**Background**

A maker of household appliances runs several plants where people sort and pass on small loose parts at benches. Volumes change weekly, so fixed cells stand idle. The plants want a wheeled robot with two arms that works at the same benches, among people, and moves to the next job by itself.

**Goals**

- Carry 5 kg in each hand. Hold it continuously at full reach, at least 850 mm from shoulder to grip, without tipping.
- Pick vertically downward from surfaces 300 to 1,300 mm high, 200 mm beyond its own front edge. Only its arms may extend past the base, as people stand opposite.
- Find loose parts by itself and grip widths up to 80 mm.
- Drive at 1 m/s and move sideways along a bench. All wheels must keep bearing with an 8 mm step under any one of them.
- Work five hours on one charge.
- Detect people on all sides. Protective stops must reach performance level d, and a trapped person must be freed without tools.
- Plant fitters must be able to change a failed arm joint on site with hand tools.

**Constraints**

- 100 robots a year.
- Base no larger than 850 x 720 mm. Highest point 1,850 mm with the arms lowered, to clear conveyors.
- Mass up to 280 kg, for the mezzanine floors.
- Existing tools fit ISO 9409-1-50-4-M6: four M6 on a 50 mm circle, 31.5 mm pilot, 6 mm pin.
- Works cost up to €65,000 each.
- The maker is a small machine builder. Tooling may cost €60,000 in all, and its mould shop makes only two-part tools without slides.

## Design

**Loads at full stretch**

I take links of 345 and 290 mm. From the wrist's bending axis to the middle of the finger pads is 327 mm, so the grip lies 962 mm from the shoulder. The payload alone asks 5 × 9.81 × 0.962 = 47 N m there. The arm's own weight adds about as much, so the shoulder sees about 94 N m. The elbow sees about 48 N m and the wrist 20 N m.

**Getting the shoulders to the tray**

For a vertical pick, the wrist stands 357 mm above the finger ends, between 657 and 1,657 mm. A fixed waist is cheapest. But the head must stay over the base, which limits the bow to about 38°. The low tray then wants the waist below about 850 mm and the high one above about 980 mm, so one height cannot serve both.

A lift without a waist joint reaches only about 150 mm past the front edge at the top and 165 mm at the bottom. I therefore use both: 600 mm of lift and a pitching waist. Bowed 30°, the robot reaches about 295 mm past the edge at the top and 350 mm at the bottom, and its head stays some 60 mm inside. The long stroke also lets the forearm lie about level at the high tray. This matters because the wrist bends only 110°.

A folding leg could also lift the body, but it needs at least two more large joints. A slide needs one motor. Carriage, torso, arms and payload weigh about 65 kg, or 640 N. The 20 x 10 ball screw gives 2.4 N m × 2π / 0.010 m = 1,500 N before losses. The motor's 3 N m brake faces about 1 N m. Two size 20 rails carry the carriage on four blocks.

**A waist that bears everything**

The worst case is a bow of 80° with both arms level. It asks 2 × 94 + 37 × 9.81 × 0.35 + 18 × 9.81 × 0.2 = 350 N m against a rated 382. These masses are estimates, but once the controller stops the waist at 30°, it bears only 2 × 94 + 37 × 9.81 × 0.18 + 18 × 9.81 × 0.1 = 271 N m. The size 40 gear sits in the left chest plate, and a ball bearing carries the right one. The plates are 10 mm aluminium. Two 2 mm webs join them into a closed box.

At 80° the upper body tips the robot about the front wheels with some 175 N m net. The base and column, about 186 kg, resist with at least 186 × 9.81 × 0.25 = 456 N m.

**Fifteen joints from one pattern**

Finished hollow actuators would save design work, but fifteen of them weigh heavily on the cost. I buy strain wave component sets, frameless motors, brakes and bearings, and turn the housings. Each joint is a cartridge that is pushed into its link and screwed down, so a fitter changes it whole. Four sizes serve all fifteen.

| Joints | Gear | Rated / peak, N m | Asked, N m |
|---|---|---|---|
| Shoulder pitch and roll | 25, 120:1 | 87 / 157 | 94 |
| Arm twist, elbow | 20, 160:1 | 52 / 92 | 48 |
| Three wrist joints | 17, 120:1 | 21 / 45 | 20 |
| Waist | 40, 160:1 | 382 / 640 | 350 |

The shoulder motor gives 1.25 × 120 = 150 N m before losses, and its brake holds 1.5 × 120 = 180 N m. The gear is the limit. The next frame size would make the shoulder thicker and heavier, so I keep this one on condition that a loaded arm's reach is limited: full stretch asks 8% more than its rating. In a vertical pick the grip is only about 0.63 m out, and the load stays below 80 N m.

A crossed roller bearing takes each output's tilting load. In the shoulder, eight M5 screws hold the flexspline by friction: 0.15 × 8 × 10 kN × 0.015 m = 180 N m, above the peak of 157.

**Arm links at 200 a year**

Six A356 castings make one arm. The other arm uses the same six, turned over, so each pattern yields 200 pieces a year. Milling such hollow links from solid wastes most of the block, and six die-casting dies would threaten the tooling budget. Sand casting suits, with 4 mm walls, 2° of draft and 2 mm of stock on the machined faces. Shoulder and elbow are forks with one loaded cheek. The other cheek is a printed PA12 cover with the cable coiled under it.

**Wheels that go sideways**

Two driven wheels with castors cannot move sideways. Mecanum rollers can, but they run roughly over floor joints. I choose four driven and steered wheels of 160 mm, turning ±120°.

Four wheels on a rigid frame would lift one on a step, so the front pair rides on a rocker. It swings ±1.4°, which is 10.5 mm across the 430 mm track. Climbing 8 mm with about 600 N on a wheel takes 600 × 0.035 = 21 N m. The hub motor gives 15 rated and 40 at its peak.

That peak makes 500 N at the floor, and 90 N m at the steering bearing 180 mm above. Hung directly on the 76 mm steering actuator, the fork would put all of this on the actuator's own bearing. Instead it turns in a 95 mm crossed roller bearing, under the deck at the rear and under the rocker's wheel plates in front. This moment pulls the fork's eight M4 screws with up to 4 × 90 / (8 × 0.045) = 1.0 kN each. An Oldham coupling passes torque alone to the fork.

**Hands and eyes**

A pinion of 10 mm pitch radius drives two racks: 2.25 N m / 0.010 m = 225 N, or about 100 N a finger after losses. Holding 5 kg needs a friction of 49 / (2 × 100) = 0.25, which rubber pads give. The fingers open to 90 mm. The head and each wrist carry a depth camera, and a force sensor sits behind each gripper.

**People around the base**

Two laser scanners at opposite corners look through an 11 mm slot, 132 mm above the floor, that runs round the skirts. A safety mat guards the space under the torso. Scanners, mat and two stop buttons cut the motor supply and close the brakes. A selector and a hold-to-run button free one joint or the wheels, or raise the lift slowly.

**Plates, sheet and covers**

The floor and deck are laser-cut steel, 15 and 10 mm thick, which keeps weight low down. The column has a milled back and two extruded sides. Its back holds rails and screw supports in beds milled in one set-up.

The top shell and hood are vacuum formed in ABS. Only the belly and cheek covers get injection moulds. They draw without slides, with 1° of draft and edges that shut off at 3°, and the belly covers' screw holes are drilled afterwards. The chest covers are printed, which saves two more tools.

**Cables through moving joints**

Four 5 mm cables rise in an energy chain of 38 mm radius and cross the waist into the chest. In the arms a loose bundle, at most 3.8 mm across, runs from board to board. It twists in the hollow joints and coils at shoulder roll and elbow. The wrist cameras' cables hang outside the arms: they are easy to replace, but they can snag. Each needs a plug that pulls apart when it catches someone.

**Assembly and service**

Cartridges are built and tested on the bench. The base comes first, then the column with its lift, the torso, the arms from the shoulder outward, and the head. The torso's rear covers go on before it joins the column, its front covers last. The battery slides out through the left flank.

**Check against the brief**

- 5 kg held continuously at full reach: missed at the shoulder, 94 N m against 87. It can hold there only for limited spells. The controller must end a loaded arm's reach at 850 mm, where the bent elbow leaves 94 − 48 × (1 − 505 / 617) = 85 N m. Shoulder, elbow and wrist then pass by only 2 to 8%, on an estimated arm weight, so a finished arm must be weighed first. If it is too heavy, the joint concerned needs a larger drive.
- Reach: met empty, 962 mm against 850; loaded, 850 mm depends on that weighing. Tipping: met over the front wheels, with a static factor of about 2.6. Diagonally the rocker leaves three points of support, so in extreme poses the base may lean until the rocker meets its stop; to be tested. The controller must refuse poses that carry the weight outside these points.
- Picking heights, 200 mm beyond the edge, body over the base: met with about 295 mm or more, provided the controller stops the waist at 30° instead of 80°. At 38° a half-turned head would stand about 5 mm past the edge.
- Part width: met, 90 mm against 80. Tool flange: missed, as the arm's own flange has the right screws, pilot and pin, but takes tool spigots only up to 4 mm long. It must become thick enough to take the standard's full spigot. The force sensor's outer face has the same screws and pilot, but no hole for a 6 mm pin, so tools that need it go on without the sensor.
- Finding loose parts: to be tested.
- Speed: met, 1.2 m/s against 1. Sideways travel: met, as all wheels turn beyond 90°. 8 mm step: met by the rocker's 10.5 mm with the arms drawn in for driving; with both held far out to one side the rocker may already lie on its stop, so the controller must not drive like that.
- Five hours: 2,016 Wh / 400 W = 5.0 h with no reserve; to be tested. Worn to 80%, the pack lasts 4.0 h, so it must hold 2,000 / 0.8 = 2,500 Wh, or more if the tests show over 400 W; 2,500 Wh add about 5 kg, and its room in the base has to be worked out.
- Detection: to be tested. Level d stops: not shown; the chain from scanners, mat and buttons to contactors, drives and brakes must be calculated to ISO 13849-1, then tested. Objects lower than the scan plane go unseen, feet among them, so the skirts need a safety edge below it. Hands over a bench go unseen too, so the arms need level d limits on speed and force.
- Freeing a person: no tools needed at the arm joints, waist, wheels and lift, but the battery and isolator must be on. The lift moves only upward, which does not free anyone caught above it, and the grippers have no release on the selector; to be tested. The selector must also lower the lift slowly, with the mat live, and open each gripper; a small reserve battery must feed the release when the main one is flat. The isolator must cut off both, so that nothing moves under a fitter who has locked it; to free someone, it is switched on again.
- Joint change: to be tested. Some joints lie behind bonded rings that must be renewed. A steering actuator comes out only after its wheel, fork and bearing.
- Base: met, 774 x 653 mm over screw heads, scanner and main switch, against 850 x 720. Height: met, below 1,680 mm with the lift up, against 1,850.
- Mass: met, against 280 kg. The target weight is 230 kg, and the sum of the pieces is nearer 243, or about 248 with the larger battery.
- Cost and tooling: not costed. Parts and labour must be priced against €65,000, and all moulds, patterns and forming tools against €60,000. Shared cartridges, identical arms, sand castings and few moulds serve them.
- 100 a year: the processes suit it; assembly time is to be tested.

The steering coupling leaves ±0.2° of play at the wheels at its nominal sizes, and up to ±0.4° within its tolerances. Gear and steering bearing ratings must be confirmed before ordering.

The model below still lacks all these changes. I hold back its release until it has them.

design.py (build123d, millimetres) builds the pieces and their assembly, and ends with product, the parts list, where each made piece names the folder of its shop programs. Part 1 of 6:

FILE: design.py
"""Wheeled two-arm factory robot: steered base, lift column, pitching torso, camera head, two seven-axis arms with grippers."""

import math
from dataclasses import dataclass
from functools import cache, wraps

from build123d import *


X, Y, Z = Vector(1, 0, 0), Vector(0, 1, 0), Vector(0, 0, 1)
PITCH = {2: 0.4, 2.5: 0.45, 3: 0.5, 4: 0.7, 5: 0.8, 6: 1, 8: 1.25, 10: 1.5}  # ISO 261, coarse
CLEARANCE = {2: 2.4, 2.5: 2.9, 3: 3.4, 4: 4.5, 5: 5.5, 6: 6.6, 8: 9, 10: 11}  # ISO 273, medium
COUNTERBORE = {2.5: 5, 3: 6, 4: 7.6, 5: 9.5, 6: 11, 8: 14, 10: 17.5}
LEAD_IN = 0.3
SLIP = 0.04  # taken off a spigot
BOND = 0.05  # gap for retaining compound, on the diameter
TIGHT = 0.02  # taken off the hole that a ground pin is pressed into
SEAT = 0.01  # taken off the seat of a bearing's outer ring
FLOAT = 0.02  # the play of a ring that slides into its seat
RACE_PLAY = 0.06  # between the rings of a bearing
NIP = 0.04  # the seats of a crossed roller bearing are so much shorter than its rings
DOWEL, DOWEL_SLIP = 3, 0.03
CAST_WALL, STOCK, DRAFT, CORE_PRINT = 4, 2, 2, 18
COVER_WALL = 2.5
SEAM = 0.3
MOULD_DRAFT = 1
LEAN = math.tan(math.radians(MOULD_DRAFT))
SHUT_OFF = 3  # the lean of a moulding's open edges, along which the cavity shuts on the core
SHUT_LEAN = math.tan(math.radians(SHUT_OFF))
EDGE_BREAK = 0.3  # on cut edges that a hand meets


@dataclass(eq=False)
class Drive:
    """One size of the joint cartridge. Its z runs from the output face into the link"""

    name: str
    gear: int  # strain wave frame size
    ratio: int
    rated: float
    peak: float
    od: float  # circular spline and motor housing
    spline: float  # circular spline's width
    room: float  # the bore that the flexspline turns in
    cup: float  # flexspline's length ahead of the circular spline
    boss: tuple  # flexspline's boss: outside, bore, thickness
    tie: tuple  # bolt circles: diameter, count, thread
    flex: tuple
    out: tuple
    mount: tuple
    posts: tuple
    rim: float  # bearing housing's diameter
    seat: float  # from the output face to the link's face
    roller: tuple  # bore, outside, width
    seal: tuple
    ball: tuple
    spring: tuple  # wave washer behind the rear ball bearing: thickness, working height, free height, N
    motor: tuple  # outside, stack, length over the windings, stator bore, rotor bore
    torque: float
    amps: float  # at the joint's peak torque
    lead: tuple  # a phase lead over its insulation, and the hole for the leads
    tube: tuple  # wire tube: outside, bore, outside of its bearing and seal, the seal's width
    nose: float  # the output's pilot
    journal: float  # under the brake's hub
    wall: float  # motor housing's front wall
    brake: tuple  # height, N m
    grams: tuple  # gear set, stator, rotor, brake

    def __post_init__(self):
        self.z_roller = 1.5 * self.out[2] + 0.5
        self.z_clamp = self.z_roller + self.roller[2]
        self.z_cup = self.z_clamp + 3
        self.z_boss = self.z_cup + self.boss[2]
        self.z_spline = self.z_cup + self.cup
        self.z_motor = self.z_spline + self.spline
        self.z_room = self.z_motor + self.wall
        self.winding = (self.motor[2] - self.motor[1]) / 2
        self.z_stack = self.z_room + 1 + self.winding
        self.z_collar = self.z_stack + self.motor[1] + 1
        self.z_balls = (self.z_motor + RETAINER_T, self.z_collar + COLLAR + 0.5)
        self.z_hub = self.z_balls[0] + self.ball[2]
        self.z_spring = self.z_balls[1] + self.ball[2]
        self.z_end = self.z_spring + self.spring[1] - 0.6
        self.z_brake = self.z_end + 1.5
        self.z_rings = self.z_brake + self.brake[0] + 0.5
        self.z_reader = self.z_rings + 2.6  # the output's encoder ring
        self.z_board = self.z_rings + 5.5
        self.spigot = self.od + 2
        self.ring = self.journal + 10  # encoder rings
        self.race = (self.roller[0] + self.roller[1]) / 2
        self.retainer, self.retainer_screws = self.ball[1] + 11, (self.ball[1] + 5, 3, 2)
        self.clip = self.tube[0] / 2 + 5  # from the axis to the bus's clip on the board


COLLAR, LIP, TUBE_FLANGE, TUBE_SPIGOT, TUBE_BALL = 0.8, 2, 2, 3, 4  # lengths along the cartridge
RETAINER_T, HUB_LIP = 1.5, 1  # before and behind the front ball bearing
RETAINER_GAP = 0.15  # that bearing stands so far out of its seat, so that the retainer also clamps a ring that is 0.12 under width
# The gear sets are the standard high-torque cup component sets 17, 20, 25 and 40 (CSG-2A), with their cup lengths, bosses and torques.
# Their bosses are drilled to order: at a friction of 0.15 the screws hold 50, 111, 180 and 773 N m, each more than its joint's peak
GEAR_TORQUE = {17: 31, 20: 52, 25: 87, 40: 382}
SMALL = Drive("Wrist", 17, 120, 21, 45, 60, 6.5, 48, 20, (27.2, 10, 3), (54, 6, 3), (19, 10, 3), (30, 6, 3), (67, 6, 3), (55, 3, 2), 75, 10,
              (25, 41, 8), (36, 42, 3), (20, 27, 4), (0.2, 1.2, 2.4, 20), (50, 8, 16, 35, 26), 0.25, 7.3, (1.4, 7), (12, 8, 18, 3), 20, 16, 3, (8, 0.35), (150, 84, 32, 85))
MEDIUM = Drive("Elbow", 20, 160, 52, 92, 70, 7.5, 55, 21.5, (32, 16, 3), (62, 12, 3), (24, 10, 4), (37, 8, 4), (77, 8, 3), (65, 3, 2), 85, 12,
               (30, 55, 10), (45, 52, 4), (25, 32, 4), (0.3, 1.6, 3, 25), (60, 10, 19, 43, 33), 0.5, 9.7, (1.7, 8), (15, 12, 21, 3), 24, 19, 2.8, (9, 0.8), (270, 140, 54, 135))
LARGE = Drive("Shoulder", 25, 120, 87, 157, 85, 10, 68, 24, (40, 20, 3), (75, 12, 4), (30, 8, 5), (46, 12, 4), (94, 8, 4), (77, 3, 3), 104, 12,
              (40, 65, 10), (55, 63, 4), (25, 32, 4), (0.3, 1.6, 3, 25), (70, 18, 28, 51, 40), 1.25, 12.3, (2, 9), (17, 14, 23, 3), 28, 24, 2.5, (10, 1.5), (420, 273, 112, 200))
WAIST = Drive("Waist", 40, 160, 382, 640, 135, 17, 110, 34, (64, 32, 4), (120, 12, 6), (50, 8, 8), (80, 8, 8), (150, 12, 6), (125, 3, 3), 165, 20,
              (70, 100, 13), (94, 104, 7), (40, 50, 6), (0.4, 2, 4, 60), (115, 25, 38, 87, 72), 4.3, 21.7, (2.6, 11), (30, 25, 37, 4), 40, 39, 6.5, (16, 4), (1700, 920, 367, 900))
NOSE_HEIGHT, SPLINE_HOLES, BRAKE_FLANGE, BOARD = 2.5, 12, 2, 1.6
SHIM = 0.15  # friction shims on both sides of the clamp plate, so that the flexspline's screws also hold in a collision
BUS_NOTCH, BRAKE_PLUG, HEAT_PLUG = 228, 315, 46  # the angles of the board's notch and small plugs
FLAT_PLUG, XT_PLUG, XT_DRIVES = (7.3, -1.5), (12.5, 6), (LARGE, WAIST)  # supply sockets: in from the rim along x, and y
# The arm's bus is a loose bundle of fine-stranded ETFE cores without a jacket, so that it twists: four of 0.08 mm2 (0.6 across) for CAN,
# enable and standby, with two of 1.5 mm2 (1.9) as far as the shoulder's second board, and four of 0.5 mm2 (1.3) beyond it
FEED_D, BUS_D = 3.8, 3.4
BUS_HIGH, BUS_CLIP, BUS_GROMMET = 3, (4, 0.3), 5  # its middle above a board; its clip's length and band; the length of the grommets that grip it
FUSED_PLUG = (-17, 8)  # the shoulder board's sockets for the rest of the arm

# Base
BASE_W, BASE_L, BASE_R, SKIRT = 620, 770, 90, 1.5
FLOOR_Z, FLOOR_T, DECK_Z, DECK_T = 30, 15, 185, 10
FLOOR_TOP, DECK_TOP = FLOOR_Z + FLOOR_T, DECK_Z + DECK_T
SKIRT_TOP, DOOR_W = 226, 300
WHEEL_X, WHEEL_Y, WHEEL_D, WHEEL_W = 215, 250, 160, 50
# The front wheels ride on a rocker, so that all four bear on an uneven floor
ROCKER_Z, ROCKER_H, ROCKER_T, ROCKER_Y, ROCKER_END, ROCKER_PIN = 161, 40, 12, 60, 232, 16
WHEEL_PLATE, WHEEL_PLATE_GAP, WHEEL_PLATE_SCREWS = (98, 2 * (ROCKER_Y + ROCKER_T)), 3, (-37, 7)
ROCKER_TILT = round(math.degrees((DECK_Z - ROCKER_Z - ROCKER_H / 2) / (WHEEL_X - WHEEL_PLATE[0] / 2 - WHEEL_PLATE_GAP)), 1)
PIVOT_W, PIVOT_SCREWS, PIVOT_SINK, PIVOT_SEAT = 60, [(x, y) for x in (-19, 19) for y in (-35, 35)], 13, 28
FORK_T, FORK_W, FORK_BEND, FORK_X, FORK_TOP = 8, 70, 15, 36, 171
FORK_SKIM, FORK_SINK, FORK_GROOVE = 0.5, 3.2, (6, 4.5)  # milled off its top; its counterbores; the lead's groove: width, depth
FORK_Z = FORK_TOP + FORK_SKIM - FORK_T
FORK_DOWEL = 4.3  # its dowel is pressed in so deep that it ends within the steering hub's flange
STEER_D, STEER_H, STEER_OUT, STEER_PILOT, STEER_BORE = 76, 60, 48, 22, 16
STEER_FACE, STEER_NOSE = 1, 2  # the output's face stands out of the case, and its pilot out of that face
# Each fork turns in a crossed roller bearing RU66 of its own, which leads the wheel's load and tilting moment into the plate
SLEW, SLEW_RACE, SLEW_SINK = (35, 95, 15), 66, (8, 4.4)  # bore, outside, width; the rollers' circle; the outer ring's counterbores
SLEW_INNER, SLEW_OUTER = (45, 8, 4), (83, 8, 4)
SLEW_RELIEF = (76, 0.5)  # in the plate, over the inner ring and the seal: diameter, depth
SLEW_FLANGE, SLEW_SPIGOT = (58, 2), 3  # the steering hub between fork and inner ring: diameter, thickness; the length of its two spigots
SLEW_Z = FORK_TOP + SLEW_FLANGE[1]
SLEW_SEAT = SLEW_Z + SLEW[2] - DECK_Z
# The actuator turns that hub through an Oldham coupling, whose disc floats sideways and has end play, so it bears torque alone
DRIVER_T, TONGUE, SLOT_DEPTH = 5, (33, 8, 5.5), 6  # the driver's flange; tongues: length, width, height; the disc's slots
DISC_D, DISC_PLAY, SLOT_LEAD_IN = 34, 1, 0.4
TONGUE_PLAY, FLANK_BAND = 0.06, 0.015  # taken off a tongue's width; each flank of tongue and slot is held to so much either way
DRIVER_Z, DISC_Z = DECK_TOP - STEER_FACE - DRIVER_T, SLEW_Z + SLEW_SPIGOT
DISC_H = DRIVER_Z - DISC_Z - DISC_PLAY
LEAD_D, CLIP, CLIP_Z = 4, (10, 1.2, 10), (142, 122)  # the hub motor's lead; its clips: width, band, from lead to screw
CLIP_HIGH = 2 * CLIP[1] + 0.2
STEER_CASE, STEER_BOLTS, HUB_BOLTS = (64, 4, 5), (34, 4, 5), (32, 4, 6)
POST_D = 25
POSTS = [(s * x, y) for s in (1, -1) for x, y in ((100, -270), (262, -158), (262, 158), (100, 270))]
BATTERY = (400, 280, 125)
BATTERY_EARS = [(212, s * 90) for s in (1, -1)]
GUIDE, GUIDE_HOLES = (400, 20, 15), (-150, 150)
# Each scanner looks along two sides of the base, through a slot that runs all round. At that height all else lies within the rectangle between their eyes.
SCANNERS, SCAN_Z, SCANNER, SCANNER_SCREWS = [(281, -340), (-281, 340)], 132, (80, 72, 56, 8), [(-22, 0), (22, 0)]  # diameter, height, optics, foot
SCAN_SLOT, SCAN_WINDOW = 11, (7, 66)  # the slot's height; the scanner's opening in the skirts' corner, in degrees from the flank
SKIRT_BANDS = [(FLOOR_Z, SCAN_Z - SCAN_SLOT / 2), (SCAN_Z + SCAN_SLOT / 2, SKIRT_TOP)]  # on the floor plate, and on the deck
SHELL_POSTS, SHELL_POST, SHELL_H = [(s * 275, y) for s in (1, -1) for y in (-110, 110)] + [(s * 160, -335) for s in (1, -1)], 75, 36
HOOD_POSTS, HOOD_POST = [(s * 168, y) for s in (1, -1) for y in (-160, 140)], 150
HOOD, HOOD_Y = (450, 420, 70), 4
FRONT_STOP, PANEL_HOLE, PANEL_EARS = (-110, -320), 44, [(-30, 0), (30, 0)]
RELEASE_SELECTOR, RELEASE_BUTTON = (-256, -70), (-256, -25)  # in the top shell
PANEL_UNITS = {"Isolator": (105, -320, 0), "Charging socket": (254, 55, 90)}  # in the top shell: x, y, angle
FAN_AT, FAN, FAN_HOLES, GUARD_T = (-50, -100), (80, 25, 76), 71.5, 2  # frame, depth, opening
MAT, MAT_Y, MAT_LEAD = (300, 230, 12), 65, (120, 150)  # the safety mat under the torso
SHELL_WALL, HOOD_WALL = 2.6, 2.4  # sheet of 3 and 3.5, after forming
# Electrical units on the deck: length, width, height, fins, places (x, y, angle)
UNITS = {"Vision computer": (170, 150, 110, 12, [(-50, -85, 0)]), "Motion controller": (170, 110, 60, 12, [(-50, 70, 0)]),
         "Converter": (120, 70, 45, 8, [(110, -100, 90)]), "Contactor": (45, 40, 60, 0, [(85, 35, 90), (135, 35, 90)]),
         "Safety relay": (70, 25, 100, 0, [(108, 110, 0)]), "Main fuse": (70, 30, 35, 0, [(90, -230, 0)]),
         "Bus terminal": (110, 30, 35, 0, [(-60, -230, 0)]), "Brake chopper": (130, 45, 30, 8, [(0, -290, 0)]),
         "Enable fuse": (40, 20, 28, 0, [(220, 170, 0)]), "Chest terminal": (84, 28, 30, 0, []), "Camera hub": (84, 24, 22, 6, [])}
UNIT_EAR, CHEST_UNITS = 12, {"Chest terminal": -58, "Camera hub": -25}
DECK_SLOT, RISER_X, RISER_Y, RISER_D = (55, 148), 114, 93, 26  # where the harness passes the deck
SLOT, SWITCH_Z = (70, 26), 162

# Column
HEIGHT, COLUMN_W, COLUMN_Y, COLUMN_D, COLUMN_TOP = 1630, 350, 215, 120, 1295
FOOT_T, CAP_T, BACK_T, SIDE_W, SIDE_R, SIDE_WALL = 20, 20, 12, 45, 8, 3
COLUMN_Z = DECK_TOP + FOOT_T
COLUMN_H, INNER_D = COLUMN_TOP - COLUMN_Z, COLUMN_D - BACK_T
FOOT_Y = (-50, 150)
FOOT_BOLTS = [(x, y) for x in (-150, -50, 50, 150) for y in (-30, 135)]
# Two dowels in the back's lower edge set the foot, and with it the lift's motor, in line with the ball screw
FOOT_PIN, FOOT_PIN_X, FOOT_PIN_SLOT = (6, 12), 75, 9  # diameter and length; from the middle; the length of the second one's slot
PORT_X, PORTS = 139, (10, 54, 98)  # screw ports of the side extrusion
SIDE_SCREWS = [(s * 160, z) for s in (1, -1) for z in range(40, COLUMN_H, 200)]
LOOP_D, LOOP_R, LOOP_OPEN, LOOP_SILL, LOOP_REBATE = 40, 36, (280, 245, 12), 25, (6, 10)
LOOP_H, LOOP_SCREWS, DOME_SCREWS = HEIGHT - COLUMN_TOP - CAP_T, (-110, 0, 110), (-36, 36)
RAIL_X, RAIL_Z, RAIL_L, RAIL_PITCH, RAIL_H, BLOCK_H, BLOCK_Z = 62, 165, 820, 60, 17.5, 30, 52  # size 20 profile rail
RAIL_W, BLOCK_W, SUPPORT_W = 20, 44, 70
RAIL_HOLES = range(20, RAIL_L, RAIL_PITCH)
BLOCK_HOLES = [(x, z) for x in (-16, 16) for z in (-18, 18)]
BED = 2  # depth of the milled beds of rails and screw supports
BED_Y = INNER_D + BED
SCREW_Y, SCREW_LEAD, SUPPORT_Z, SUPPORT_X = BED_Y - 28, 10, (62, 1010), 27
SUPPORTS = {"BK15": (27, (-7.5, 7.5)), "BF15": (20, (0,))}  # length and rows of screws: the lower one holds the screw, the upper one lets it grow
SUPPORT_SCREWS = [(s * SUPPORT_X, z + row) for z, (_, rows) in zip(SUPPORT_Z, SUPPORTS.values()) for row in rows for s in (1, -1)]
NUT_D, NUT_FLANGE, NUT_CIRCLE, SERVO_BOLTS = 36, 58, 47, (90, 4, 6)  # DIN 69051 flanged nut
NUT_BOLTS = [tuple(X.rotate(Axis.Z, a) * s * NUT_CIRCLE / 2)[:2] for s in (1, -1) for a in (-45, 0, 45)]
STOP_AT = (-90, 1040)  # the stop button, on the back
ACCESS, ACCESS_SCREWS = (34, 180, 2), (-80, 80)  # the covers of the driver's holes in the back
BELLOWS_W, BELLOWS_Y, PLEAT = 256, (6, 28), 33
LIFT_RANGE = (-205, 395)
# The trunk's four cables roll in an energy chain, which stands between the column's side and the carriage's top
TRUNK_D, ROW, DUCT_AT, DUCT_D = 5, 5.3, (86, 0, 2), 30
CHAIN, CHAIN_R, CHAIN_WALL, CHAIN_PITCH, CHAIN_Y = (12.5, 30), 38, 2.5, 20, 73  # thickness and width
CHAIN_X = COLUMN_W / 2 - SIDE_W - CHAIN[0] / 2 - CHAIN_R  # the middle of its loop
CHAIN_FOOT, CHAIN_RISE, CHAIN_TAB, CHAIN_SCREWS = 130, 40, 28, (8, 22)  # its fixed end; its moving end above the carriage; their tabs
ANCHOR, ANCHOR_Y, ANCHOR_SCREWS = (22, 3, 3, 37, 36), 66, (15, 28)  # the angle that holds the moving end

# Carriage and torso, about the waist's axis
WAIST_Y, WAIST_Z = 70, 685
CARRIAGE_W, CARRIAGE_H, CARRIAGE_T, CHANNEL = 240, 184, 40, (74, 26)
NOTCH, LEDGE = (85, 24), (8, 3)  # where the chain passes; the edge that the right rail's blocks lie against
CARRIAGE_BACK = COLUMN_Y + BED_Y - BLOCK_H - WAIST_Y
CARRIAGE_FRONT = CARRIAGE_BACK - CARRIAGE_T
BRACKET_H, BRACKET_BOLTS = 44, [(x, z) for x in (-28, 28) for z in (-12, 0)]
CHEEK_T, CHEEK_R, CHEEK_BOLTS, CHEEK_PINS, CHEEK_GRIP = 18, 80, (-60, 0, 60), (-30, 30), 11
BOSS_R, BOSS_X, BOSS_TIP, CROWN_R = 90, (89, 124, 146), 36, 85
BOSS_END, BOSS_FILLET = CARRIAGE_FRONT - 1, 1.5  # the cover's open end, and its inside corners
BOSS_SCREWS = [(y, z) for y in (100, 130) for z in (-58, 58)]
TORSO_W, TORSO_R, CHEST_R, TORSO_WALL = 172, 90, 80, 3
SHOULDER_X, SHOULDER_Y, SHOULDER_Z = 220, -10, 351
PLATE_X, PLATE_T = 71, 10
PLATE_OUT = PLATE_X + PLATE_T
CHEEK_X = PLATE_OUT + WAIST.seat
SHELF_Z, SHELF_W, SHELF_T, SHELF_Y, SHELF_BOLTS = (95, 280), 136, 10, -8, (-55, 0, 55)
WEB_Z, WEB, WEB_SCREWS, WEB_HOLE = 92, (160, 246, 2), (12, 52, 92, 132, 172, 234), 20  # shear webs in front and behind
IDLE_BALL = (40, 52, 7)  # 6808
TORSO_SEAM = [(-66, 219), (-48, 270), (48, 270), (66, 219)]
SEAM_KNEE = 78  # within so much of the parting, the seam dips along the flanks by the shut-off's lean
TORSO_PARTING = [(0, -199), (0, 0), (SHOULDER_Y, SHOULDER_Z), (SHOULDER_Y, 999)]
BELLY_SCREWS, CHEST_SCREWS, PLATE_R = (120, 205), (245, 308), (TORSO_R - 6, CHEST_R - 13)
WELL_W, WELL_R, WELL_Z, WELL_SCREWS = 128, 66, 4, (122, (40, 140))
ROOT_BOLTS, ROOT_RECESS = (98, 8, 6), 2
GROMMET, GROMMET_X, GROMMET_Z = (18, 12.5), 36, 255

# Neck and head
NECK_Y, NECK_D, NECK_TOP, HEAD_Z = -45, 30, 458, 495
SERVO_D, SERVO_L, SERVO_OUT, NECK_BOLTS, YOKE_BOLTS, YOKE_T = 52, 42, 3, (40, 4, 3), (21, 4, 3), 4
NECK_DUCT = 14
NECK_Z = SHELF_Z[1] + SHELF_T + SERVO_L + SERVO_OUT
HEAD_W, HEAD_H, HEAD_R, HEAD_MID = 136, 142, 24, 10
HEAD_FRONT, HEAD_SPLIT, HEAD_BACK, HEAD_PLATE_Y, HEAD_PLATE_T = -75, -36, 36, -48, 4
GLASS_T, GLASS_RIM, CAMERA_Z, DISPLAY, DISPLAY_Z = 2, 6, 56, (104, 84, 6), -8
BEZEL_SCREWS, SKULL_SCREWS = [(s * 58, z) for s in (1, -1) for z in (-30, 48)], [(s * 44, z) for s in (1, -1) for z in (-25, 36)]

# Arm. In a link z runs along the limb, y along the bending axis; rows are z, half width, y from, y to, corner radius
UPPER_ARM, FOREARM = 345, 290
OUT_1, OUT_2, OUT_3, OUT_4, OUT_5, OUT_6, OUT_7 = -64, 47, 135, 41, -78, 38, 129  # where each joint's output face lies
UPPER_FORK = [(0, 51, -69, 67, 14), (42, 50, -66, 65, 17), (84, 49, -56, 58, 32), (125, 48, -48, 48, 48)]
ELBOW_STEM = [(0, 41, -27, 25, 10), (-50, 41, -31, 31, 22), (-100, 42, -40, 40, 38), (-150, 45, -45, 45, 45), (-198, 48, -48, 48, 48)]
FORE_FORK = [(0, 43, -58, 57, 12), (50, 42, -56, 54, 16), (101, 40, -47, 47, 25), (152, 38, -40, 40, 34), (202, 37.5, -37.5, 37.5, 37.5)]
WRIST_CHEEK = [(0, 37.5, -30, 52, 18), (-26, 37.5, -33, 52, 19), (-52, 37.5, -36, 49.5, 25), (-78, 37.5, -37.5, 37.5, 37.5)]
WRIST_SEAM = 41  # the groove round the tool's tube, just beyond its shoulder
WRIST_STEM = [(0, 0), (32, 0), (33, 27), (36.5, 29), (37.5, 32), (37.5, WRIST_SEAM - 1), (36.8, WRIST_SEAM), (37.5, WRIST_SEAM + 1),
              (37.5, OUT_7 - SMALL.seat), (0, OUT_7 - SMALL.seat)]
MOUNT_D = 110
# Coupling rings: outside, thickness, the link's flange behind it, radial screws, the ring's turn in the link
BAND = {LARGE: (MOUNT_D, 3, 6, (45, 165, 225, 345), -15), MEDIUM: (96, 10, 7, (0, 60, 120, 180, 240, 300), 0)}
BAND_SPIGOT, SPOT_FACE = (62, 7), 1
BAND_SCREW, BAND_SCREW_Z = 3, 4.3
SHOULDER_END = OUT_1 + BAND[LARGE][1] + SEAM
BACK_2, BACK_4, BACK_6 = -40, -32, -30  # rear faces of the three barrels
UPPER_GAP = [(-70, -70), (70, -70), (70, 80), (34, 80), (0, 63), (-34, 80), (-70, 80)]  # between the cheeks: x, z
ROOT_GAP, ROOT_FILLET, ROOT_RIB = 2.5, 4, {LARGE: 56, SMALL: 48}  # the rib at a cheek's root wraps the barrel
FORE_GAP = [(-60, -60), (60, -60), (60, 144), (-25, 40), (-60, 40)]
WRIST_GAP = [(-50, 50), (50, 50), (50, -60), (0, -41), (-50, -60)]
UPPER_COVER = dict(rows=[(0, 52, -74, 67, 12), (24, 51.5, -74, 66, 12), (48, 50, -72, 64, 17), (84, 49, -59.5, 58, 32), UPPER_FORK[3]],
                   end=106, window=(0, 92), screws=[(-24, 98), (24, 98)], vents=[(-38, 62), (38, 62)])
FORE_COVER = dict(rows=[(0, 44, -64, 57, 11), (22, 43.5, -64, 56, 11), (44, 42.5, -62.5, 55, 14), (101, 40, -48, 47, 25), *FORE_FORK[3:]],
                  end=116, window=(-6, 96), screws=[(-24, 66), (-22, 104), (14, 106)])
CHEEK_WALL, WINDOW_D, COVER_SLIT, COVER_PLAY = 2, 18, 2.5, 1
# The caps that shut the barrels of shoulder and elbow: their posts on the board, wall, edge radius, gasket (free and squeezed)
REAR_POST, REAR_WALL, REAR_EDGE, GASKET = {LARGE: 5, MEDIUM: 4}, 1.2, 5, (2, 1.4)
REAR_FLANGE = {LARGE: LARGE.rim, MEDIUM: MEDIUM.rim - 2}  # the elbow's turns inside the rim of its cover
BARREL_END = {LARGE: OUT_2 - BACK_2, MEDIUM: OUT_4 - BACK_4}
COIL_R, COIL_EYE = {LARGE: (13, 27), MEDIUM: (13, 22)}, {LARGE: (1, 10), MEDIUM: (-1, -10)}  # the bus's coil on the cap; its way through the cap: sense along x, and y
WRIST_COVER_Y, WRIST_DUCT, WRIST_GROOVE, WRIST_LEDGE = 47, (11, -50), (6, 42.5), 1  # cable way: diameter and z, width and floor
CAP_Y, CAP_EDGE, CAP_SCREWS = -52, 14, (68, 3, 2.5)
CAP_WELL, CAP_GRIP = 7, 3  # the wells of its screws: outside, floor
FLANGE_T, FLANGE_D, SENSOR_T, SENSOR_D = 12, 72, 18, 68
TOOL_BOLTS, TOOL_PILOT, TOOL_RIM, TOOL_PIN = (50, 4, 6), 31.5, 63, 6  # ISO 9409-1-50-4-M6
ARM_JOINTS = ("shoulder pitch", "shoulder roll", "arm twist", "elbow", "forearm twist", "wrist bend", "tool turn")
ARM_RANGE = [(-175, 175), (-115, 115), (-175, 175), (-10, 140), (-175, 175), (-110, 110), (-175, 175)]
ARM_SPEED = [120, 120, 150, 150, 180, 180, 180]
POSE = {"left": [-51, 45, -69, 103, 113, 88, 91], "right": [49, 46, 71, 104, 67, -90, -44]}

# Gripper, from the force sensor's face; the fingers part along x
GRIP_D, GRIP_PLATE, GRIP_BODY, GRIP_ENTRY = 66, 10, 55, 30
GRIP_FLAT, GRIP_PINS = 22, [(-29, 0), (29, 0)]
TRAY, TRAY_R, TRAY_BEVEL = (108, 52, 7), 6, (14, 6)
TRAY_Z = GRIP_PLATE + GRIP_BODY
TRAY_FLOOR, TRAY_RIB, TRAY_POCKET, TRAY_LID = 8, 1.2, (103, 48.8), 1.5
GRIP_BOLTS, LID_SCREWS, LID_POST = [(x, y) for x in (-25, 25) for y in (-9, 9)], [(-36, 0), (36, 0)], 19
LID_TOP = TRAY_FLOOR + TRAY_RIB + LID_POST + TRAY_LID
GRIP_MOTOR, GRIP_MOTOR_BOLTS, GRIP_PILOT, GRIP_SHAFT = (32, 52), (26, 4, 3), 18, 6
KEY, KEYWAY = 2, 4  # DIN 6885 key 2 x 2; from the axis to the keyway's floor
MODULE, PINION_TEETH, PINION_W = 1, 20, 5
PINION_R = MODULE * PINION_TEETH / 2
# Miniature profile rail 9 with its long carriage
SLIDE_Y, SLIDE_RAIL, SLIDE_HOLES = 13.6, (100, 9, 6.5), range(-40, 41, 20)
SLIDER, SLIDER_X, SLIDER_HOLES = (39.9, 20, 10), -15, [(x, y) for x in (-8, 8) for y in (-7.5, 7.5)]
JAW_X, JAW_BACK, JAW_H, JAW_TOP, JAW_POST, JAW_PLATE = (-49, 4), 18, 7, 11.5, (-20, 11.5), 2.5  # closed
JAW_Z = TRAY_FLOOR + SLIDER[2] + JAW_PLATE
JAW_Y = (JAW_POST[1] + JAW_BACK) / 2
JAW_SCREWS, FINGER_SCREWS = [(-27, JAW_Y), (-9, JAW_Y)], [(-16, JAW_Y), (-2, JAW_Y)]
FINGER_L, FINGER_W, FINGER_T, FINGER_FOOT, PAD_L, PAD_T = 97, 16, 6, 8, 60, 5
PAD_Z = FINGER_L + 1 - PAD_L / 2
STROKE, OPENING = 90, 64
WRIST_CAMERA, CAMERA_Y, CAMERA_BAR = (42, 42, 23), 62, (108, 24, 3)
CAMERA_PLUG, LEAD_PLUG = (9, 22, 24, 7), (9, 40)  # thickness, width, length and height on the camera; diameter and length


# ---------------------------------------------------------------- features

FEATURES, _open = {}, []


def piece(make):
    """Builds a piece once, and keeps the list of its turned profile, faces, seats and holes for the shop."""

    @cache
    @wraps(make)
    def built(*sizes):
        _open.append([])
        part = make(*sizes)
        FEATURES[id(part)] = _open.pop()
        return part

    return built


def note(kind, **sizes):
    _open[-1].append(dict(kind=kind, **sizes))


def circle_of(bolts, z=0, start=None, frame=Location()):
    """The points of a bolt circle (diameter, count, thread); the first lies half a step off x."""
    angles = [math.radians((180 / bolts[1] if start is None else start) + k * 360 / bolts[1]) for k in range(bolts[1])]
    return [(frame * Pos(bolts[0] / 2 * math.cos(a), bolts[0] / 2 * math.sin(a), z)).position for a in angles]


def polar(r, angle, z=0):
    return X.rotate(Axis.Z, angle) * r + Z * z


def level(points, z):
    return [(x, y, z) for x, y in points]


def upright(points, y):
    return [(x, y, z) for x, z in points]


def rod(at, along, d, length):
    return Solid.make_cylinder(d / 2, length, Plane(at, z_dir=along))


def slab(x0, x1, y0, y1, z0, z1):
    return Solid.make_box(x1 - x0, y1 - y0, z1 - z0, Plane((x0, y0, z0)))


def prism(points, way):
    return Solid.extrude(Face(Wire.make_polygon(points)), way)


def cut(*solids):
    add(list(solids), mode=Mode.SUBTRACT)


def eased(profile, size):
    """The profile (r, z) with a chamfer on each square outside corner."""
    points = [Vector(p) for p in profile]
    hand = sum(a.cross(b).Z for a, b in zip(points, points[1:] + points[:1]))
    out = []
    for a, b, c in zip(points[-1:] + points, points, points[1:] + points[:1]):
        u, v = (b - a).normalized(), (c - b).normalized()
        square = b.X > 0 and u.cross(v).Z * math.copysign(1, hand) > 0.99 and min((b - a).length, (c - b).length) > 2.5 * size > 0
        out += [b - u * size, b + v * size] if square else [b]
    return [(p.X, p.Y) for p in out]


def turned(outside, inside=None, edge=LEAD_IN):
    """A body of revolution about z. Both lists run z, diameter, z, diameter, ... z."""
    steps = lambda row: [(d / 2, z) for z0, d, z1 in zip(row[::2], row[1::2], row[2::2]) for z in (z0, z1)]
    profile = eased(steps(outside) + steps(inside or [outside[0], 0, outside[-1]])[::-1], edge)
    with BuildSketch(Plane.XZ) as half:
        Polygon(*profile, align=None)
    revolve(half.sketch, Axis.Z)
    note("profile", points=profile)


def drilled(points, along, d, depth, through=True, kind="hole"):
    cut(*[rod(Vector(p), along, d, depth) for p in points])
    for p in points:
        note(kind, at=Vector(p), along=along, d=d, depth=depth, through=through)


def ream_drill(d):
    """The stock drill ahead of a reamer."""
    return round(d - 0.2, 1) if d < 13 else round(d) - 0.25


def reamed(points, along, d, depth, through=False):
    if not through:
        cut(*[rod(Vector(p), along, ream_drill(d), depth + 1) for p in points])
    drilled(points, along, d, depth, through, "ream")


def tapped(points, along, m, depth, through=False):
    if not through:
        cut(*[rod(Vector(p), along, m - PITCH[m], depth + 2 * PITCH[m]) for p in points])
    drilled(points, along, m, depth, through, "tap")


def cleared(points, along, m, depth, sink=0):
    """Clearance holes for screws, counterbored by sink."""
    drilled(points, along, CLEARANCE[m], depth)
    if sink:
        drilled(points, along, COUNTERBORE[m], sink, False, "sink")


def countersunk(points, along, m, depth):
    """Clearance holes for ISO 10642 screws."""
    drilled(points, along, CLEARANCE[m], depth, kind="countersink")
    cut(*[Solid.make_cone(FLAT_HEAD[m][0] / 2, 0, FLAT_HEAD[m][0] / 2, Plane(Vector(p), z_dir=along)) for p in points])


def pin_slot(at, along):
    """A radial slot for the dowel that clocks a unit on its pilot."""
    with BuildSketch(Plane(at, x_dir=(at.X, at.Y, 0), z_dir=along)) as outline:
        SlotOverall(DOWEL + 1, DOWEL + DOWEL_SLIP)
    extrude(outline.sketch, amount=3.5, mode=Mode.SUBTRACT)


def bored(at, along, d, depth, through=False):
    drilled([at], along, d, depth, through, "seat")


def pocketed(at, along, x, sizes, depth, r=7):
    """A shallow milled bed; sizes: along x, and across it."""
    with BuildSketch(Plane(at, x_dir=x, z_dir=along)) as outline:
        RectangleRounded(*sizes, r)
    extrude(outline.sketch, amount=depth, mode=Mode.SUBTRACT)
    note("pocket", at=Vector(at), along=along, outline=outline.sketch, d=2 * r, depth=depth)


def faced(at, out, reach, stop=None):
    """A machined face of a casting, which looks along out; it ends at a wall where z is stop."""
    tool = Plane(at, z_dir=out).location * slab(-reach, reach, -reach, reach, 0, 30)
    if stop is not None:
        tool &= slab(-200, 200, -200, 200, *sorted((stop, -math.copysign(200, stop))))
    cut(tool)
    note("face", at=Vector(at), along=-out, reach=reach, stop=stop)


# ---------------------------------------------------------------- sculpted bodies


def section_points(z, a, y0, y1, r):
    """Sixteen points round a crowned rectangle with round corners: the middles and ends of its eight arcs, from +x."""
    b, mid = (y1 - y0) / 2, (y0 + y1) / 2
    full = (r / max(a, b)) ** 2
    side, crown = math.radians(1 + 24 * full), math.radians(7 + 18 * full)
    p, q = math.tan(side / 2), math.tan(crown / 2)
    cx = max((a - r - p * (b - r)) / (1 - p * q), 0)
    cy = max(b - r - q * cx, 0)
    corner = [(cx + r * math.cos(t), cy + r * math.sin(t)) for t in (side, (side + math.pi / 2 - crown) / 2, math.pi / 2 - crown)]
    half = [(a, 0), *corner, (0, b), *[(-x, y) for x, y in corner[::-1]]]
    return [Vector(s * x, mid + s * y, z) for s in (1, -1) for x, y in half]


def section(row):
    p = section_points(*row)
    return Wire([Edge.make_three_point_arc(p[k - 1], p[k], p[k + 1]) for k in range(0, 16, 2)])


def inset(rows, wall):
    return [(z, a - wall, y0 + wall, y1 - wall, r - wall) for z, a, y0, y1, r in rows]


def stem(rows):
    return Solid.make_loft([section(row) for row in rows])


def limb(rows):
    """A stem whose first section is swung about the bending axis into a round head."""
    half = (Face(section(rows[0])) & slab(0, 200, -200, 200, -1, 1)).face()
    head = Solid.revolve(half, 180, Axis((0, 0, 0), Y * math.copysign(1, rows[-1][0])))
    return stem(rows).fuse(head)


def log(at, along, d, length, both=False):
    """A round bar that lies in the parting plane x = 0, with draft on its far end (or on both)."""
    rise, r = (d / 2 + 1) * math.tan(math.radians(DRAFT)), d / 2 + 1
    roof = [(-r, 0), (0, -rise * both - 1e-3), (r, 0), (r, length), (0, length + rise), (-r, length)]
    bar = rod((0, 0, -rise * 2 * both), Z, d, length + 4 * rise) & prism(upright(roof, -r), Y * 2 * r)
    return Plane(at, x_dir=X, z_dir=along).location * bar


def bending(y):
    """Where a cartridge lies whose output looks along +y."""
    return Pos(0, y, 0) * Rot(90, 0, 0)


def twisting(z):
    """Where a cartridge lies whose output looks along +z."""
    return Pos(0, 0, z) * Rot(180, 0, 0)


def inward(frame):
    return frame.z_axis.direction


def cartridge_seat(j, frame, depth):
    """The bore and the tapped holes that take a cartridge."""
    bored((frame * Pos(0, 0, j.seat)).position, inward(frame), j.spigot, depth, True)
    tapped(circle_of(j.mount, j.seat, frame=frame), inward(frame), j.mount[2], 2 * (j.mount[2] + PITCH[j.mount[2]]))


def dowel_of(j, z=0, frame=Location()):
    return circle_of((j.out[0], 1), z, 180 / j.out[1], frame)


def output_seat(j, frame, thickness, grip):
    """The screw holes and the dowel hole of what an output flange drives."""
    cleared(circle_of(j.out, -thickness, 0, frame), inward(frame), j.out[2], thickness, thickness - grip)
    reamed(dowel_of(j, 0, frame), -inward(frame), DOWEL + DOWEL_SLIP, 3.5)


# ---------------------------------------------------------------- joint cartridge


@piece
def make_output_flange(j):
    with BuildPart() as flange:
        turned([-NOSE_HEIGHT, j.nose - SLIP, 0, j.seal[0], j.z_roller - 0.5, j.race - 2, j.z_roller + NIP, j.roller[0], j.z_clamp],
               [-NOSE_HEIGHT, j.tube[1] + 2, 2, j.tube[1], j.z_clamp - TUBE_SPIGOT - 0.5, j.boss[1], j.z_clamp])
        tapped(circle_of(j.out, 0, 0), Z, j.out[2], j.z_roller + NIP, True)
        tapped(circle_of(j.flex, j.z_clamp), -Z, j.flex[2], 2 * (j.flex[2] + PITCH[j.flex[2]]))
        reamed(dowel_of(j), Z, DOWEL - TIGHT, j.z_roller + NIP, True)
    return flange.part


@piece
def make_wire_tube(j):
    """Its spigot centres the flexspline on the output flange, and its flange is the washer ring of the flexspline's screws."""
    start, end = j.z_clamp - TUBE_SPIGOT, j.z_board + BOARD
    with BuildPart() as tube:
        turned([start, j.boss[1] - FLOAT, j.z_boss, j.boss[0], j.z_boss + TUBE_FLANGE, j.tube[0] - FLOAT, j.z_reader, j.tube[0] - 1 - FLOAT, end], [start, j.tube[1], end])
        cleared(circle_of(j.flex, j.z_boss), Z, j.flex[2], TUBE_FLANGE)
    return tube.part


def tie_length(j):
    return 5 * math.floor((j.z_motor + 0.5 * j.tie[2] - 1) / 5)


def tie_seat(j):
    return j.z_motor + 1.5 * j.tie[2] - tie_length(j)


def mount_grip(j):
    return 2 * math.floor((j.seat - j.mount[2] - 1) / 2)


@piece
def make_bearing_housing(j):
    with BuildPart() as housing:
        turned([0.5, j.rim, j.seat, j.spigot - SLIP * (4 if j is WAIST else 1), j.z_clamp + 1], [0.5, j.seal[1], 0.5 + j.seal[2], j.seal[0] + 1, j.z_roller + NIP, j.roller[1], j.z_clamp + 1])
        cleared(circle_of(j.tie, 0.5, 0), Z, j.tie[2], j.z_clamp + 0.5, tie_seat(j) - 0.5)
        cleared(circle_of(j.mount, 0.5), Z, j.mount[2], j.seat - 0.5, j.seat - mount_grip(j) - 0.5)
    return housing.part


def clamp_ring(j, z0, z1):
    turned([z0, j.race - 2, z1], [z0, j.boss[1] + 0.2, z1], 0)
    cleared(circle_of(j.flex, z1), -Z, j.flex[2], z1 - z0)


@piece
def make_clamp_plate(j):
    with BuildPart() as plate:
        clamp_ring(j, j.z_clamp + SHIM, j.z_cup - SHIM)
    return plate.part


@piece
def make_friction_shim(j):
    with BuildPart() as shim:
        clamp_ring(j, 0, SHIM)
    return shim.part


@piece
def make_gear_housing(j):
    """Its lip, and the motor housing's, centre the circular spline by its outside."""
    end = j.z_spline + LIP
    with BuildPart() as housing:
        turned([j.z_clamp, j.roller[1] - FLOAT, j.z_clamp + 1, j.od, j.z_spline - LIP, j.spigot - 0.3, end], [j.z_clamp, j.race + 3, j.z_cup - 0.5, j.room, j.z_spline, j.od + FLOAT, end])
        cleared(circle_of(j.tie, j.z_spline, 0), -Z, j.tie[2], j.z_spline - j.z_clamp - 1)
    return housing.part


@piece
def make_motor_housing(j):
    """The hub of the front bearing stands inside the stator's end winding; its lip takes the wave generator's rearward thrust."""
    start, lip = j.z_motor - LIP, j.z_hub + HUB_LIP
    hub, bore = min(j.motor[3] + 1.4, j.ball[1] + 16), j.motor[0] - 3
    with BuildPart() as housing:
        turned([start, j.spigot - 0.3, j.z_motor + LIP, j.od, j.z_end],
               [start, j.od + FLOAT, j.z_motor, j.room, j.z_motor + 0.5, j.retainer + 0.6, j.z_balls[0] + RETAINER_GAP, j.ball[1] + FLOAT, j.z_hub, j.ball[1] - 2.6,
                lip, bore, j.z_stack, j.motor[0] + BOND, j.z_end])
        cut(rod((0, 0, j.z_room), Z, bore, lip - j.z_room) - rod((0, 0, j.z_room), Z, hub, lip - j.z_room))
        note("ring", at=Vector(0, 0, lip), along=-Z, d=bore, hub=hub, depth=lip - j.z_room)
        tapped(circle_of(j.retainer_screws, j.z_balls[0] + RETAINER_GAP), Z, j.retainer_screws[2], lip - j.z_balls[0] - RETAINER_GAP, True)
        tapped(circle_of(j.tie, j.z_motor, 0), Z, j.tie[2], 1.5 * j.tie[2] + 2 * PITCH[j.tie[2]])
        tapped(circle_of(j.posts, j.z_end, 30), -Z, j.posts[2], 2 * j.posts[2] + 1.5)
    return housing.part


@piece
def make_bearing_retainer(j):
    """It clamps the front bearing's outer ring on the hub's lip, so that this bearing holds the rotor both ways."""
    with BuildPart() as retainer:
        with BuildSketch():
            Circle(j.retainer / 2)
            Circle(j.ball[1] / 2 - 1.2, mode=Mode.SUBTRACT)
        extrude(amount=RETAINER_T)
        countersunk(circle_of(j.retainer_screws), Z, j.retainer_screws[2], RETAINER_T)
    return retainer.part


@piece
def make_motor_shaft(j):
    """The wire tube's bearing and seal lie in its bore."""
    end, shoulder = j.z_rings + 2, j.tube[2] - 2
    tail = [j.z_collar + 0.5, j.journal - 3] if j.journal - 3 < shoulder else []
    with BuildPart() as shaft:
        turned([j.z_spline, j.ball[0] - BOND, j.z_balls[0], j.ball[0], j.z_hub, j.ball[0] + 2, j.z_stack - 1, j.motor[4] - BOND, j.z_collar, j.motor[4] + 2,
                j.z_collar + COLLAR, j.ball[0] + 2, j.z_balls[1], j.ball[0], j.z_brake + BRAKE_FLANGE, j.journal - BOND, end],
               [j.z_spline, j.tube[2] - SEAT, j.z_collar, shoulder, *tail, end])
    return shaft.part


@piece
def make_end_plate(j):
    with BuildPart() as plate:
        turned([j.z_balls[1], j.ball[1] + 6, j.z_end - 1.5, j.motor[0], j.z_end, j.od, j.z_brake], [j.z_balls[1], j.ball[1] + FLOAT, j.z_spring + j.spring[1], j.ball[1] - 3, j.z_brake])
        cleared(circle_of(j.posts, j.z_brake, 30), -Z, j.posts[2], j.z_brake - j.z_end)
        drilled([(0, j.motor[0] / 2, j.z_brake)], -Z, j.lead[1], 3)
    return plate.part


@piece
def make_wave_washer(bore, outside, thick, high):
    """Three waves, at their working height."""
    rise = (high - thick) / 2
    edges = [Edge.make_spline([polar(d / 2, a, rise + rise * math.cos(math.radians(3 * a))) for a in range(0, 360, 15)], periodic=True) for d in (bore, outside)]
    with BuildPart() as washer:
        extrude(Face.make_surface_from_curves(*edges), amount=thick, dir=Z)
    return washer.part


def board_notches(j):
    """For the motor's leads and for the bus cable."""
    return [(polar(j.od / 2 + 4, 90), 6), (polar(j.od / 2, BUS_NOTCH), 5)]


@piece
def make_drive_board(j):
    with BuildPart() as board:
        with BuildSketch():
            Circle(j.od / 2)
            Circle(j.tube[0] / 2, mode=Mode.SUBTRACT)
            for at, r in board_notches(j):
                with Locations(at):
                    Circle(r, mode=Mode.SUBTRACT)
        extrude(amount=BOARD)
        drilled(circle_of(j.posts, 0, 30), Z, j.posts[2] + 0.2, BOARD)
    return board.part


@piece
def make_ring(bore, outside, width):
    """A bearing's ring, an encoder's, or a bush."""
    with BuildPart() as ring:
        turned([0, outside, width], [0, bore, width])
    return ring.part


@piece
def make_ball_ring(sizes, inner):
    bore, outside, width = sizes
    play = 0 if inner else RACE_PLAY
    race = (bore + outside) / 2 + play
    track = [0, race, (width - play) / 2 - 1, race + 1, (width + play) / 2 + 1, race, width]
    with BuildPart() as ring:
        turned(*((track, [0, bore, width]) if inner else ([0, outside, width], track)))
    return ring.part


@piece
def make_lip_seal(shaft, outside, w):
    r, big = shaft / 2, outside / 2
    with BuildPart() as seal:
        with BuildSketch(Plane.XZ):
            Polygon((big, 0), (big, w), (big - 1, w), (big - 1, 1), (r + 1.3, 1), (r + 0.8, w - 0.3), (r, w - 0.3), (r, w - 1), (r + 0.5, 0), align=None)
        revolve(axis=Axis.Z)
    return seal.part


def pitch_circle(j):
    return round(2.54 * j.gear, 1)


@piece
def make_circular_spline(j):
    with BuildPart() as ring:
        turned([j.z_spline, j.od, j.z_motor], [j.z_spline, pitch_circle(j) + 0.2, j.z_motor])
        cleared(circle_of((j.tie[0], SPLINE_HOLES), j.z_spline, 0), Z, j.tie[2], j.spline)
    return ring.part


def flex_length(j):
    return {3: 14, 4: 16, 5: 16, 8: 25}[j.flex[2]]


def cup_wall(j):
    return max(0.6, round(pitch_circle(j) / 100, 1))

@piece
def make_flexspline(j):
    d, wall, (boss, bore, thick) = pitch_circle(j) - 0.3, cup_wall(j), j.boss
    with BuildPart() as cup:
        turned([j.z_cup, boss, j.z_cup + 0.6, d, j.z_motor], [j.z_cup, bore, j.z_cup + 0.6 + wall, d - 2 * wall, j.z_motor], 0)
        turned([j.z_cup, boss, j.z_boss], [j.z_cup, bore, j.z_boss], 0)
        cleared(circle_of(j.flex, j.z_cup), Z, j.flex[2], thick)
    return cup.part


@piece
def make_wave_generator(j):
    """Its hub stops on the front bearing's inner ring."""
    d = pitch_circle(j)
    with BuildPart() as plug:
        turned([j.z_spline, d - 0.5 - 2 * cup_wall(j), j.z_motor - 0.5, j.ball[0] + 2.4, j.z_balls[0]], [j.z_spline, j.ball[0], j.z_balls[0]])
        with BuildSketch(Plane.XY.offset(j.z_motor)):  # between the races of its thin bearing
            Circle(0.45 * d)
            Circle(0.38 * d, mode=Mode.SUBTRACT)
        extrude(amount=-1.5, mode=Mode.SUBTRACT)
    return plug.part


@piece
def make_stator(j):
    outside, stack, _, bore, _ = j.motor
    z = [j.z_stack - j.winding, j.z_stack, j.z_stack + stack, j.z_stack + stack + j.winding]
    with BuildPart() as stator:
        turned([z[0], outside - 4, z[1], outside, z[2], outside - 4, z[3]], [z[0], bore + 2.6, z[1], bore, z[2], bore + 2.6, z[3]])
    return stator.part


@piece
def make_brake_body(j):
    z, top = j.z_brake + BRAKE_FLANGE, j.z_brake + j.brake[0]
    d = j.posts[0] - 2 * j.posts[2] - 4
    with BuildPart() as body:
        turned([j.z_brake, j.od, z, d, top], [j.z_brake, j.ball[0] + 2, z - 0.1, d - 4, z + 1.6, j.journal + 6, top], 0)
        cleared(circle_of(j.posts, j.z_brake, 30), Z, j.posts[2], BRAKE_FLANGE)
        drilled([(0, j.motor[0] / 2, j.z_brake)], Z, j.lead[1], BRAKE_FLANGE)
    return body.part


@piece
def make_brake_disc(j):
    z = j.z_brake + BRAKE_FLANGE
    with BuildPart() as disc:
        turned([z, j.posts[0] - 2 * j.posts[2] - 10, z + 1.5, j.journal + 4, j.z_rings], [z, j.journal, j.z_rings])
    return disc.part


@piece
def make_encoder_head():
    with BuildPart() as head:
        Box(4, 9, 5.5, align=(Align.MIN, Align.CENTER, Align.MAX))
    return head.part


@piece
def make_bus_clip():
    """The bus runs along x."""
    long, band = BUS_CLIP
    with BuildPart() as clip:
        with BuildSketch(Plane.YZ):
            Rectangle(BUS_D, BUS_HIGH, align=(Align.CENTER, Align.MIN))
            with Locations((0, BUS_HIGH)):
                Circle(BUS_D / 2 + band)
                Circle(BUS_D / 2, mode=Mode.SUBTRACT)
                Rectangle(1.2, BUS_D, align=(Align.CENTER, Align.MIN), mode=Mode.SUBTRACT)
        extrude(amount=long / 2, both=True)
    return clip.part


# ---------------------------------------------------------------- standard parts

CAP_HEAD = {2: (3.8, 1.5), 2.5: (4.5, 2), 3: (5.5, 2.5), 4: (7, 3), 5: (8.5, 4), 6: (10, 5), 8: (13, 6), 10: (16, 8)}  # ISO 4762: head, key
BUTTON_HEAD = {3: (5.7, 2), 4: (7.6, 2.5), 5: (9.5, 3)}  # ISO 7380
FLAT_HEAD = {2: (4.48, 1.3), 3: (6.72, 2), 5: (11.2, 3)}  # ISO 10642


@piece
def make_screw(standard, m, length):
    head, key = {"ISO4762": CAP_HEAD, "ISO7380": BUTTON_HEAD, "TAPPING": {2.9: (5.6, 2)}}[standard][m]
    high = {"ISO4762": m, "ISO7380": 0.55 * m, "TAPPING": 2.2}[standard]
    crown = [(head / 2, high)] if standard == "ISO4762" else [(head / 2, 0.3 * high), (0.3 * head, high)]
    with BuildPart() as screw:
        with BuildSketch(Plane.XZ):
            Polygon((0, -length), (m / 2, -length), (m / 2, 0), (head / 2, 0), *crown, (0, high), align=None)
        revolve(axis=Axis.Z)
        with BuildSketch(Plane.XY.offset(high)):
            RegularPolygon(key / 2, 6, major_radius=False)
        extrude(amount=-0.55 * high, mode=Mode.SUBTRACT)
    return screw.part


@piece
def make_flat_screw(m, length):
    head, key = FLAT_HEAD[m]
    with BuildPart() as screw:
        with BuildSketch(Plane.XZ):
            Polygon((0, -length), (m / 2, -length), (m / 2, (m - head) / 2), (head / 2, 0), (0, 0), align=None)
        revolve(axis=Axis.Z)
        with BuildSketch():
            RegularPolygon(key / 2, 6, major_radius=False)
        extrude(amount=-0.4 * m, mode=Mode.SUBTRACT)
    return screw.part


@piece
def make_pin(d, length):
    with BuildPart() as pin:
        turned([0, d, length])
    return pin.part


@piece
def make_standoff(m, length, stud):
    with BuildPart() as post:
        with BuildSketch():
            RegularPolygon({2: 3.5, 3: 5, 5: 8}[m] / 2, 6, major_radius=False)
        extrude(amount=length)
        add(rod((0, 0, 0), -Z, m, stud))
        note("stud", at=Vector(), along=-Z, d=m, depth=stud)
        tapped([(0, 0, length)], -Z, m, min(2 * m + 2, length - 1.4))
    return post.part


# ---------------------------------------------------------------- arm
# Each casting gives its outside with the machining stock, its core, and the core's prints. All part at x = 0.


@piece
def make_shoulder_mount():
    length = SHOULDER_X + OUT_1 - LARGE.seat - PLATE_OUT
    with BuildPart() as mount:
        turned([-ROOT_RECESS, MOUNT_D - 4 * SLIP, length], [-ROOT_RECESS, LARGE.spigot, length])
        tapped(circle_of(LARGE.mount, length), -Z, LARGE.mount[2], 10)
        tapped(circle_of(ROOT_BOLTS, -ROOT_RECESS), Z, ROOT_BOLTS[2], 14)
    return mount.part


def band_screws(j, radius):
    """Where the radial screws stand that keep a coupling ring on its link, and which way they go in."""
    return [(X.rotate(Axis.Z, a) * radius - Z * (BAND[j][1] + BAND_SCREW_Z), -X.rotate(Axis.Z, a)) for a in BAND[j][3]]


def band_top(j):
    """The ring's face that the link's flange is clamped on."""
    return -BAND[j][1] - BAND_SPIGOT[1]


def band_pin(j):
    """Where the pin that clocks the link leaves the ring."""
    return dowel_of(j, band_top(j), Rot(0, 0, 180))[0]


def band_grip(j):
    return (BAND[j][0] - BAND_SPIGOT[0]) / 2 - 5


@piece
def make_coupling_ring(j):
    outside, thick = BAND[j][:2]
    with BuildPart() as ring:
        turned([band_top(j), BAND_SPIGOT[0] - SLIP, -thick, outside, j.seat - 0.5], [band_top(j), j.nose, 0, j.rim + 1, j.seat - 0.5])
        cleared(circle_of(j.out, band_top(j), 0), Z, j.out[2], -band_top(j))
        reamed(dowel_of(j), -Z, DOWEL + DOWEL_SLIP, 3.5)
        reamed([band_pin(j)], Z, DOWEL - TIGHT, 5)
        for at, along in band_screws(j, BAND_SPIGOT[0] / 2):
            tapped([at], along, BAND_SCREW, 7)
    return ring.part


def band_socket(j, frame, reach):
    """The output's screws clamp the link's flange and the ring together; their driver comes through the link, from reach away."""
    way, top, heads = inward(frame), band_top(j), band_top(j) - BAND[j][2]
    bored((frame * Pos(0, 0, -BAND[j][1] - SEAM)).position, -way, BAND_SPIGOT[0], BAND_SPIGOT[1] - SEAM)
    cleared(circle_of(j.out, top, 0, frame), -way, j.out[2], BAND[j][2] + SPOT_FACE)
    drilled(circle_of(j.out, -reach, 0, frame), way, COUNTERBORE[j.out[2]], reach + heads, False, "sink")
    reamed([(frame * Pos(band_pin(j))).position], -way, DOWEL + DOWEL_SLIP, 3.5)
    for at, along in band_screws(j, BAND[j][0] / 2 + 2):
        spot = frame * Plane(at, z_dir=along).location
        cleared([spot.position], inward(spot), BAND_SCREW, band_grip(j) + 8, 7)


def barrel(j, out, back, back_bore):
    """The barrel round a bending joint's cartridge: outside, room, prints."""
    face = out - j.seat
    outer = log((0, back - STOCK, 0), Y, j.rim, face - back + 2 * STOCK, True)
    room = rod((0, back + 9, 0), Y, j.rim - 2 * CAST_WALL, face - back - 22)
    prints = [log((0, 0, 0), Y, j.spigot - 2 * STOCK, face + CORE_PRINT), log((0, 1, 0), -Y, back_bore, CORE_PRINT - back)]
    return outer, room, prints


def barrel_faces(j, out, back, stop):
    faced((0, out - j.seat, 0), Y, j.rim / 2 + 5, stop)
    faced((0, back, 0), -Y, j.rim / 2 + 5, stop)
    cartridge_seat(j, bending(out), 14)
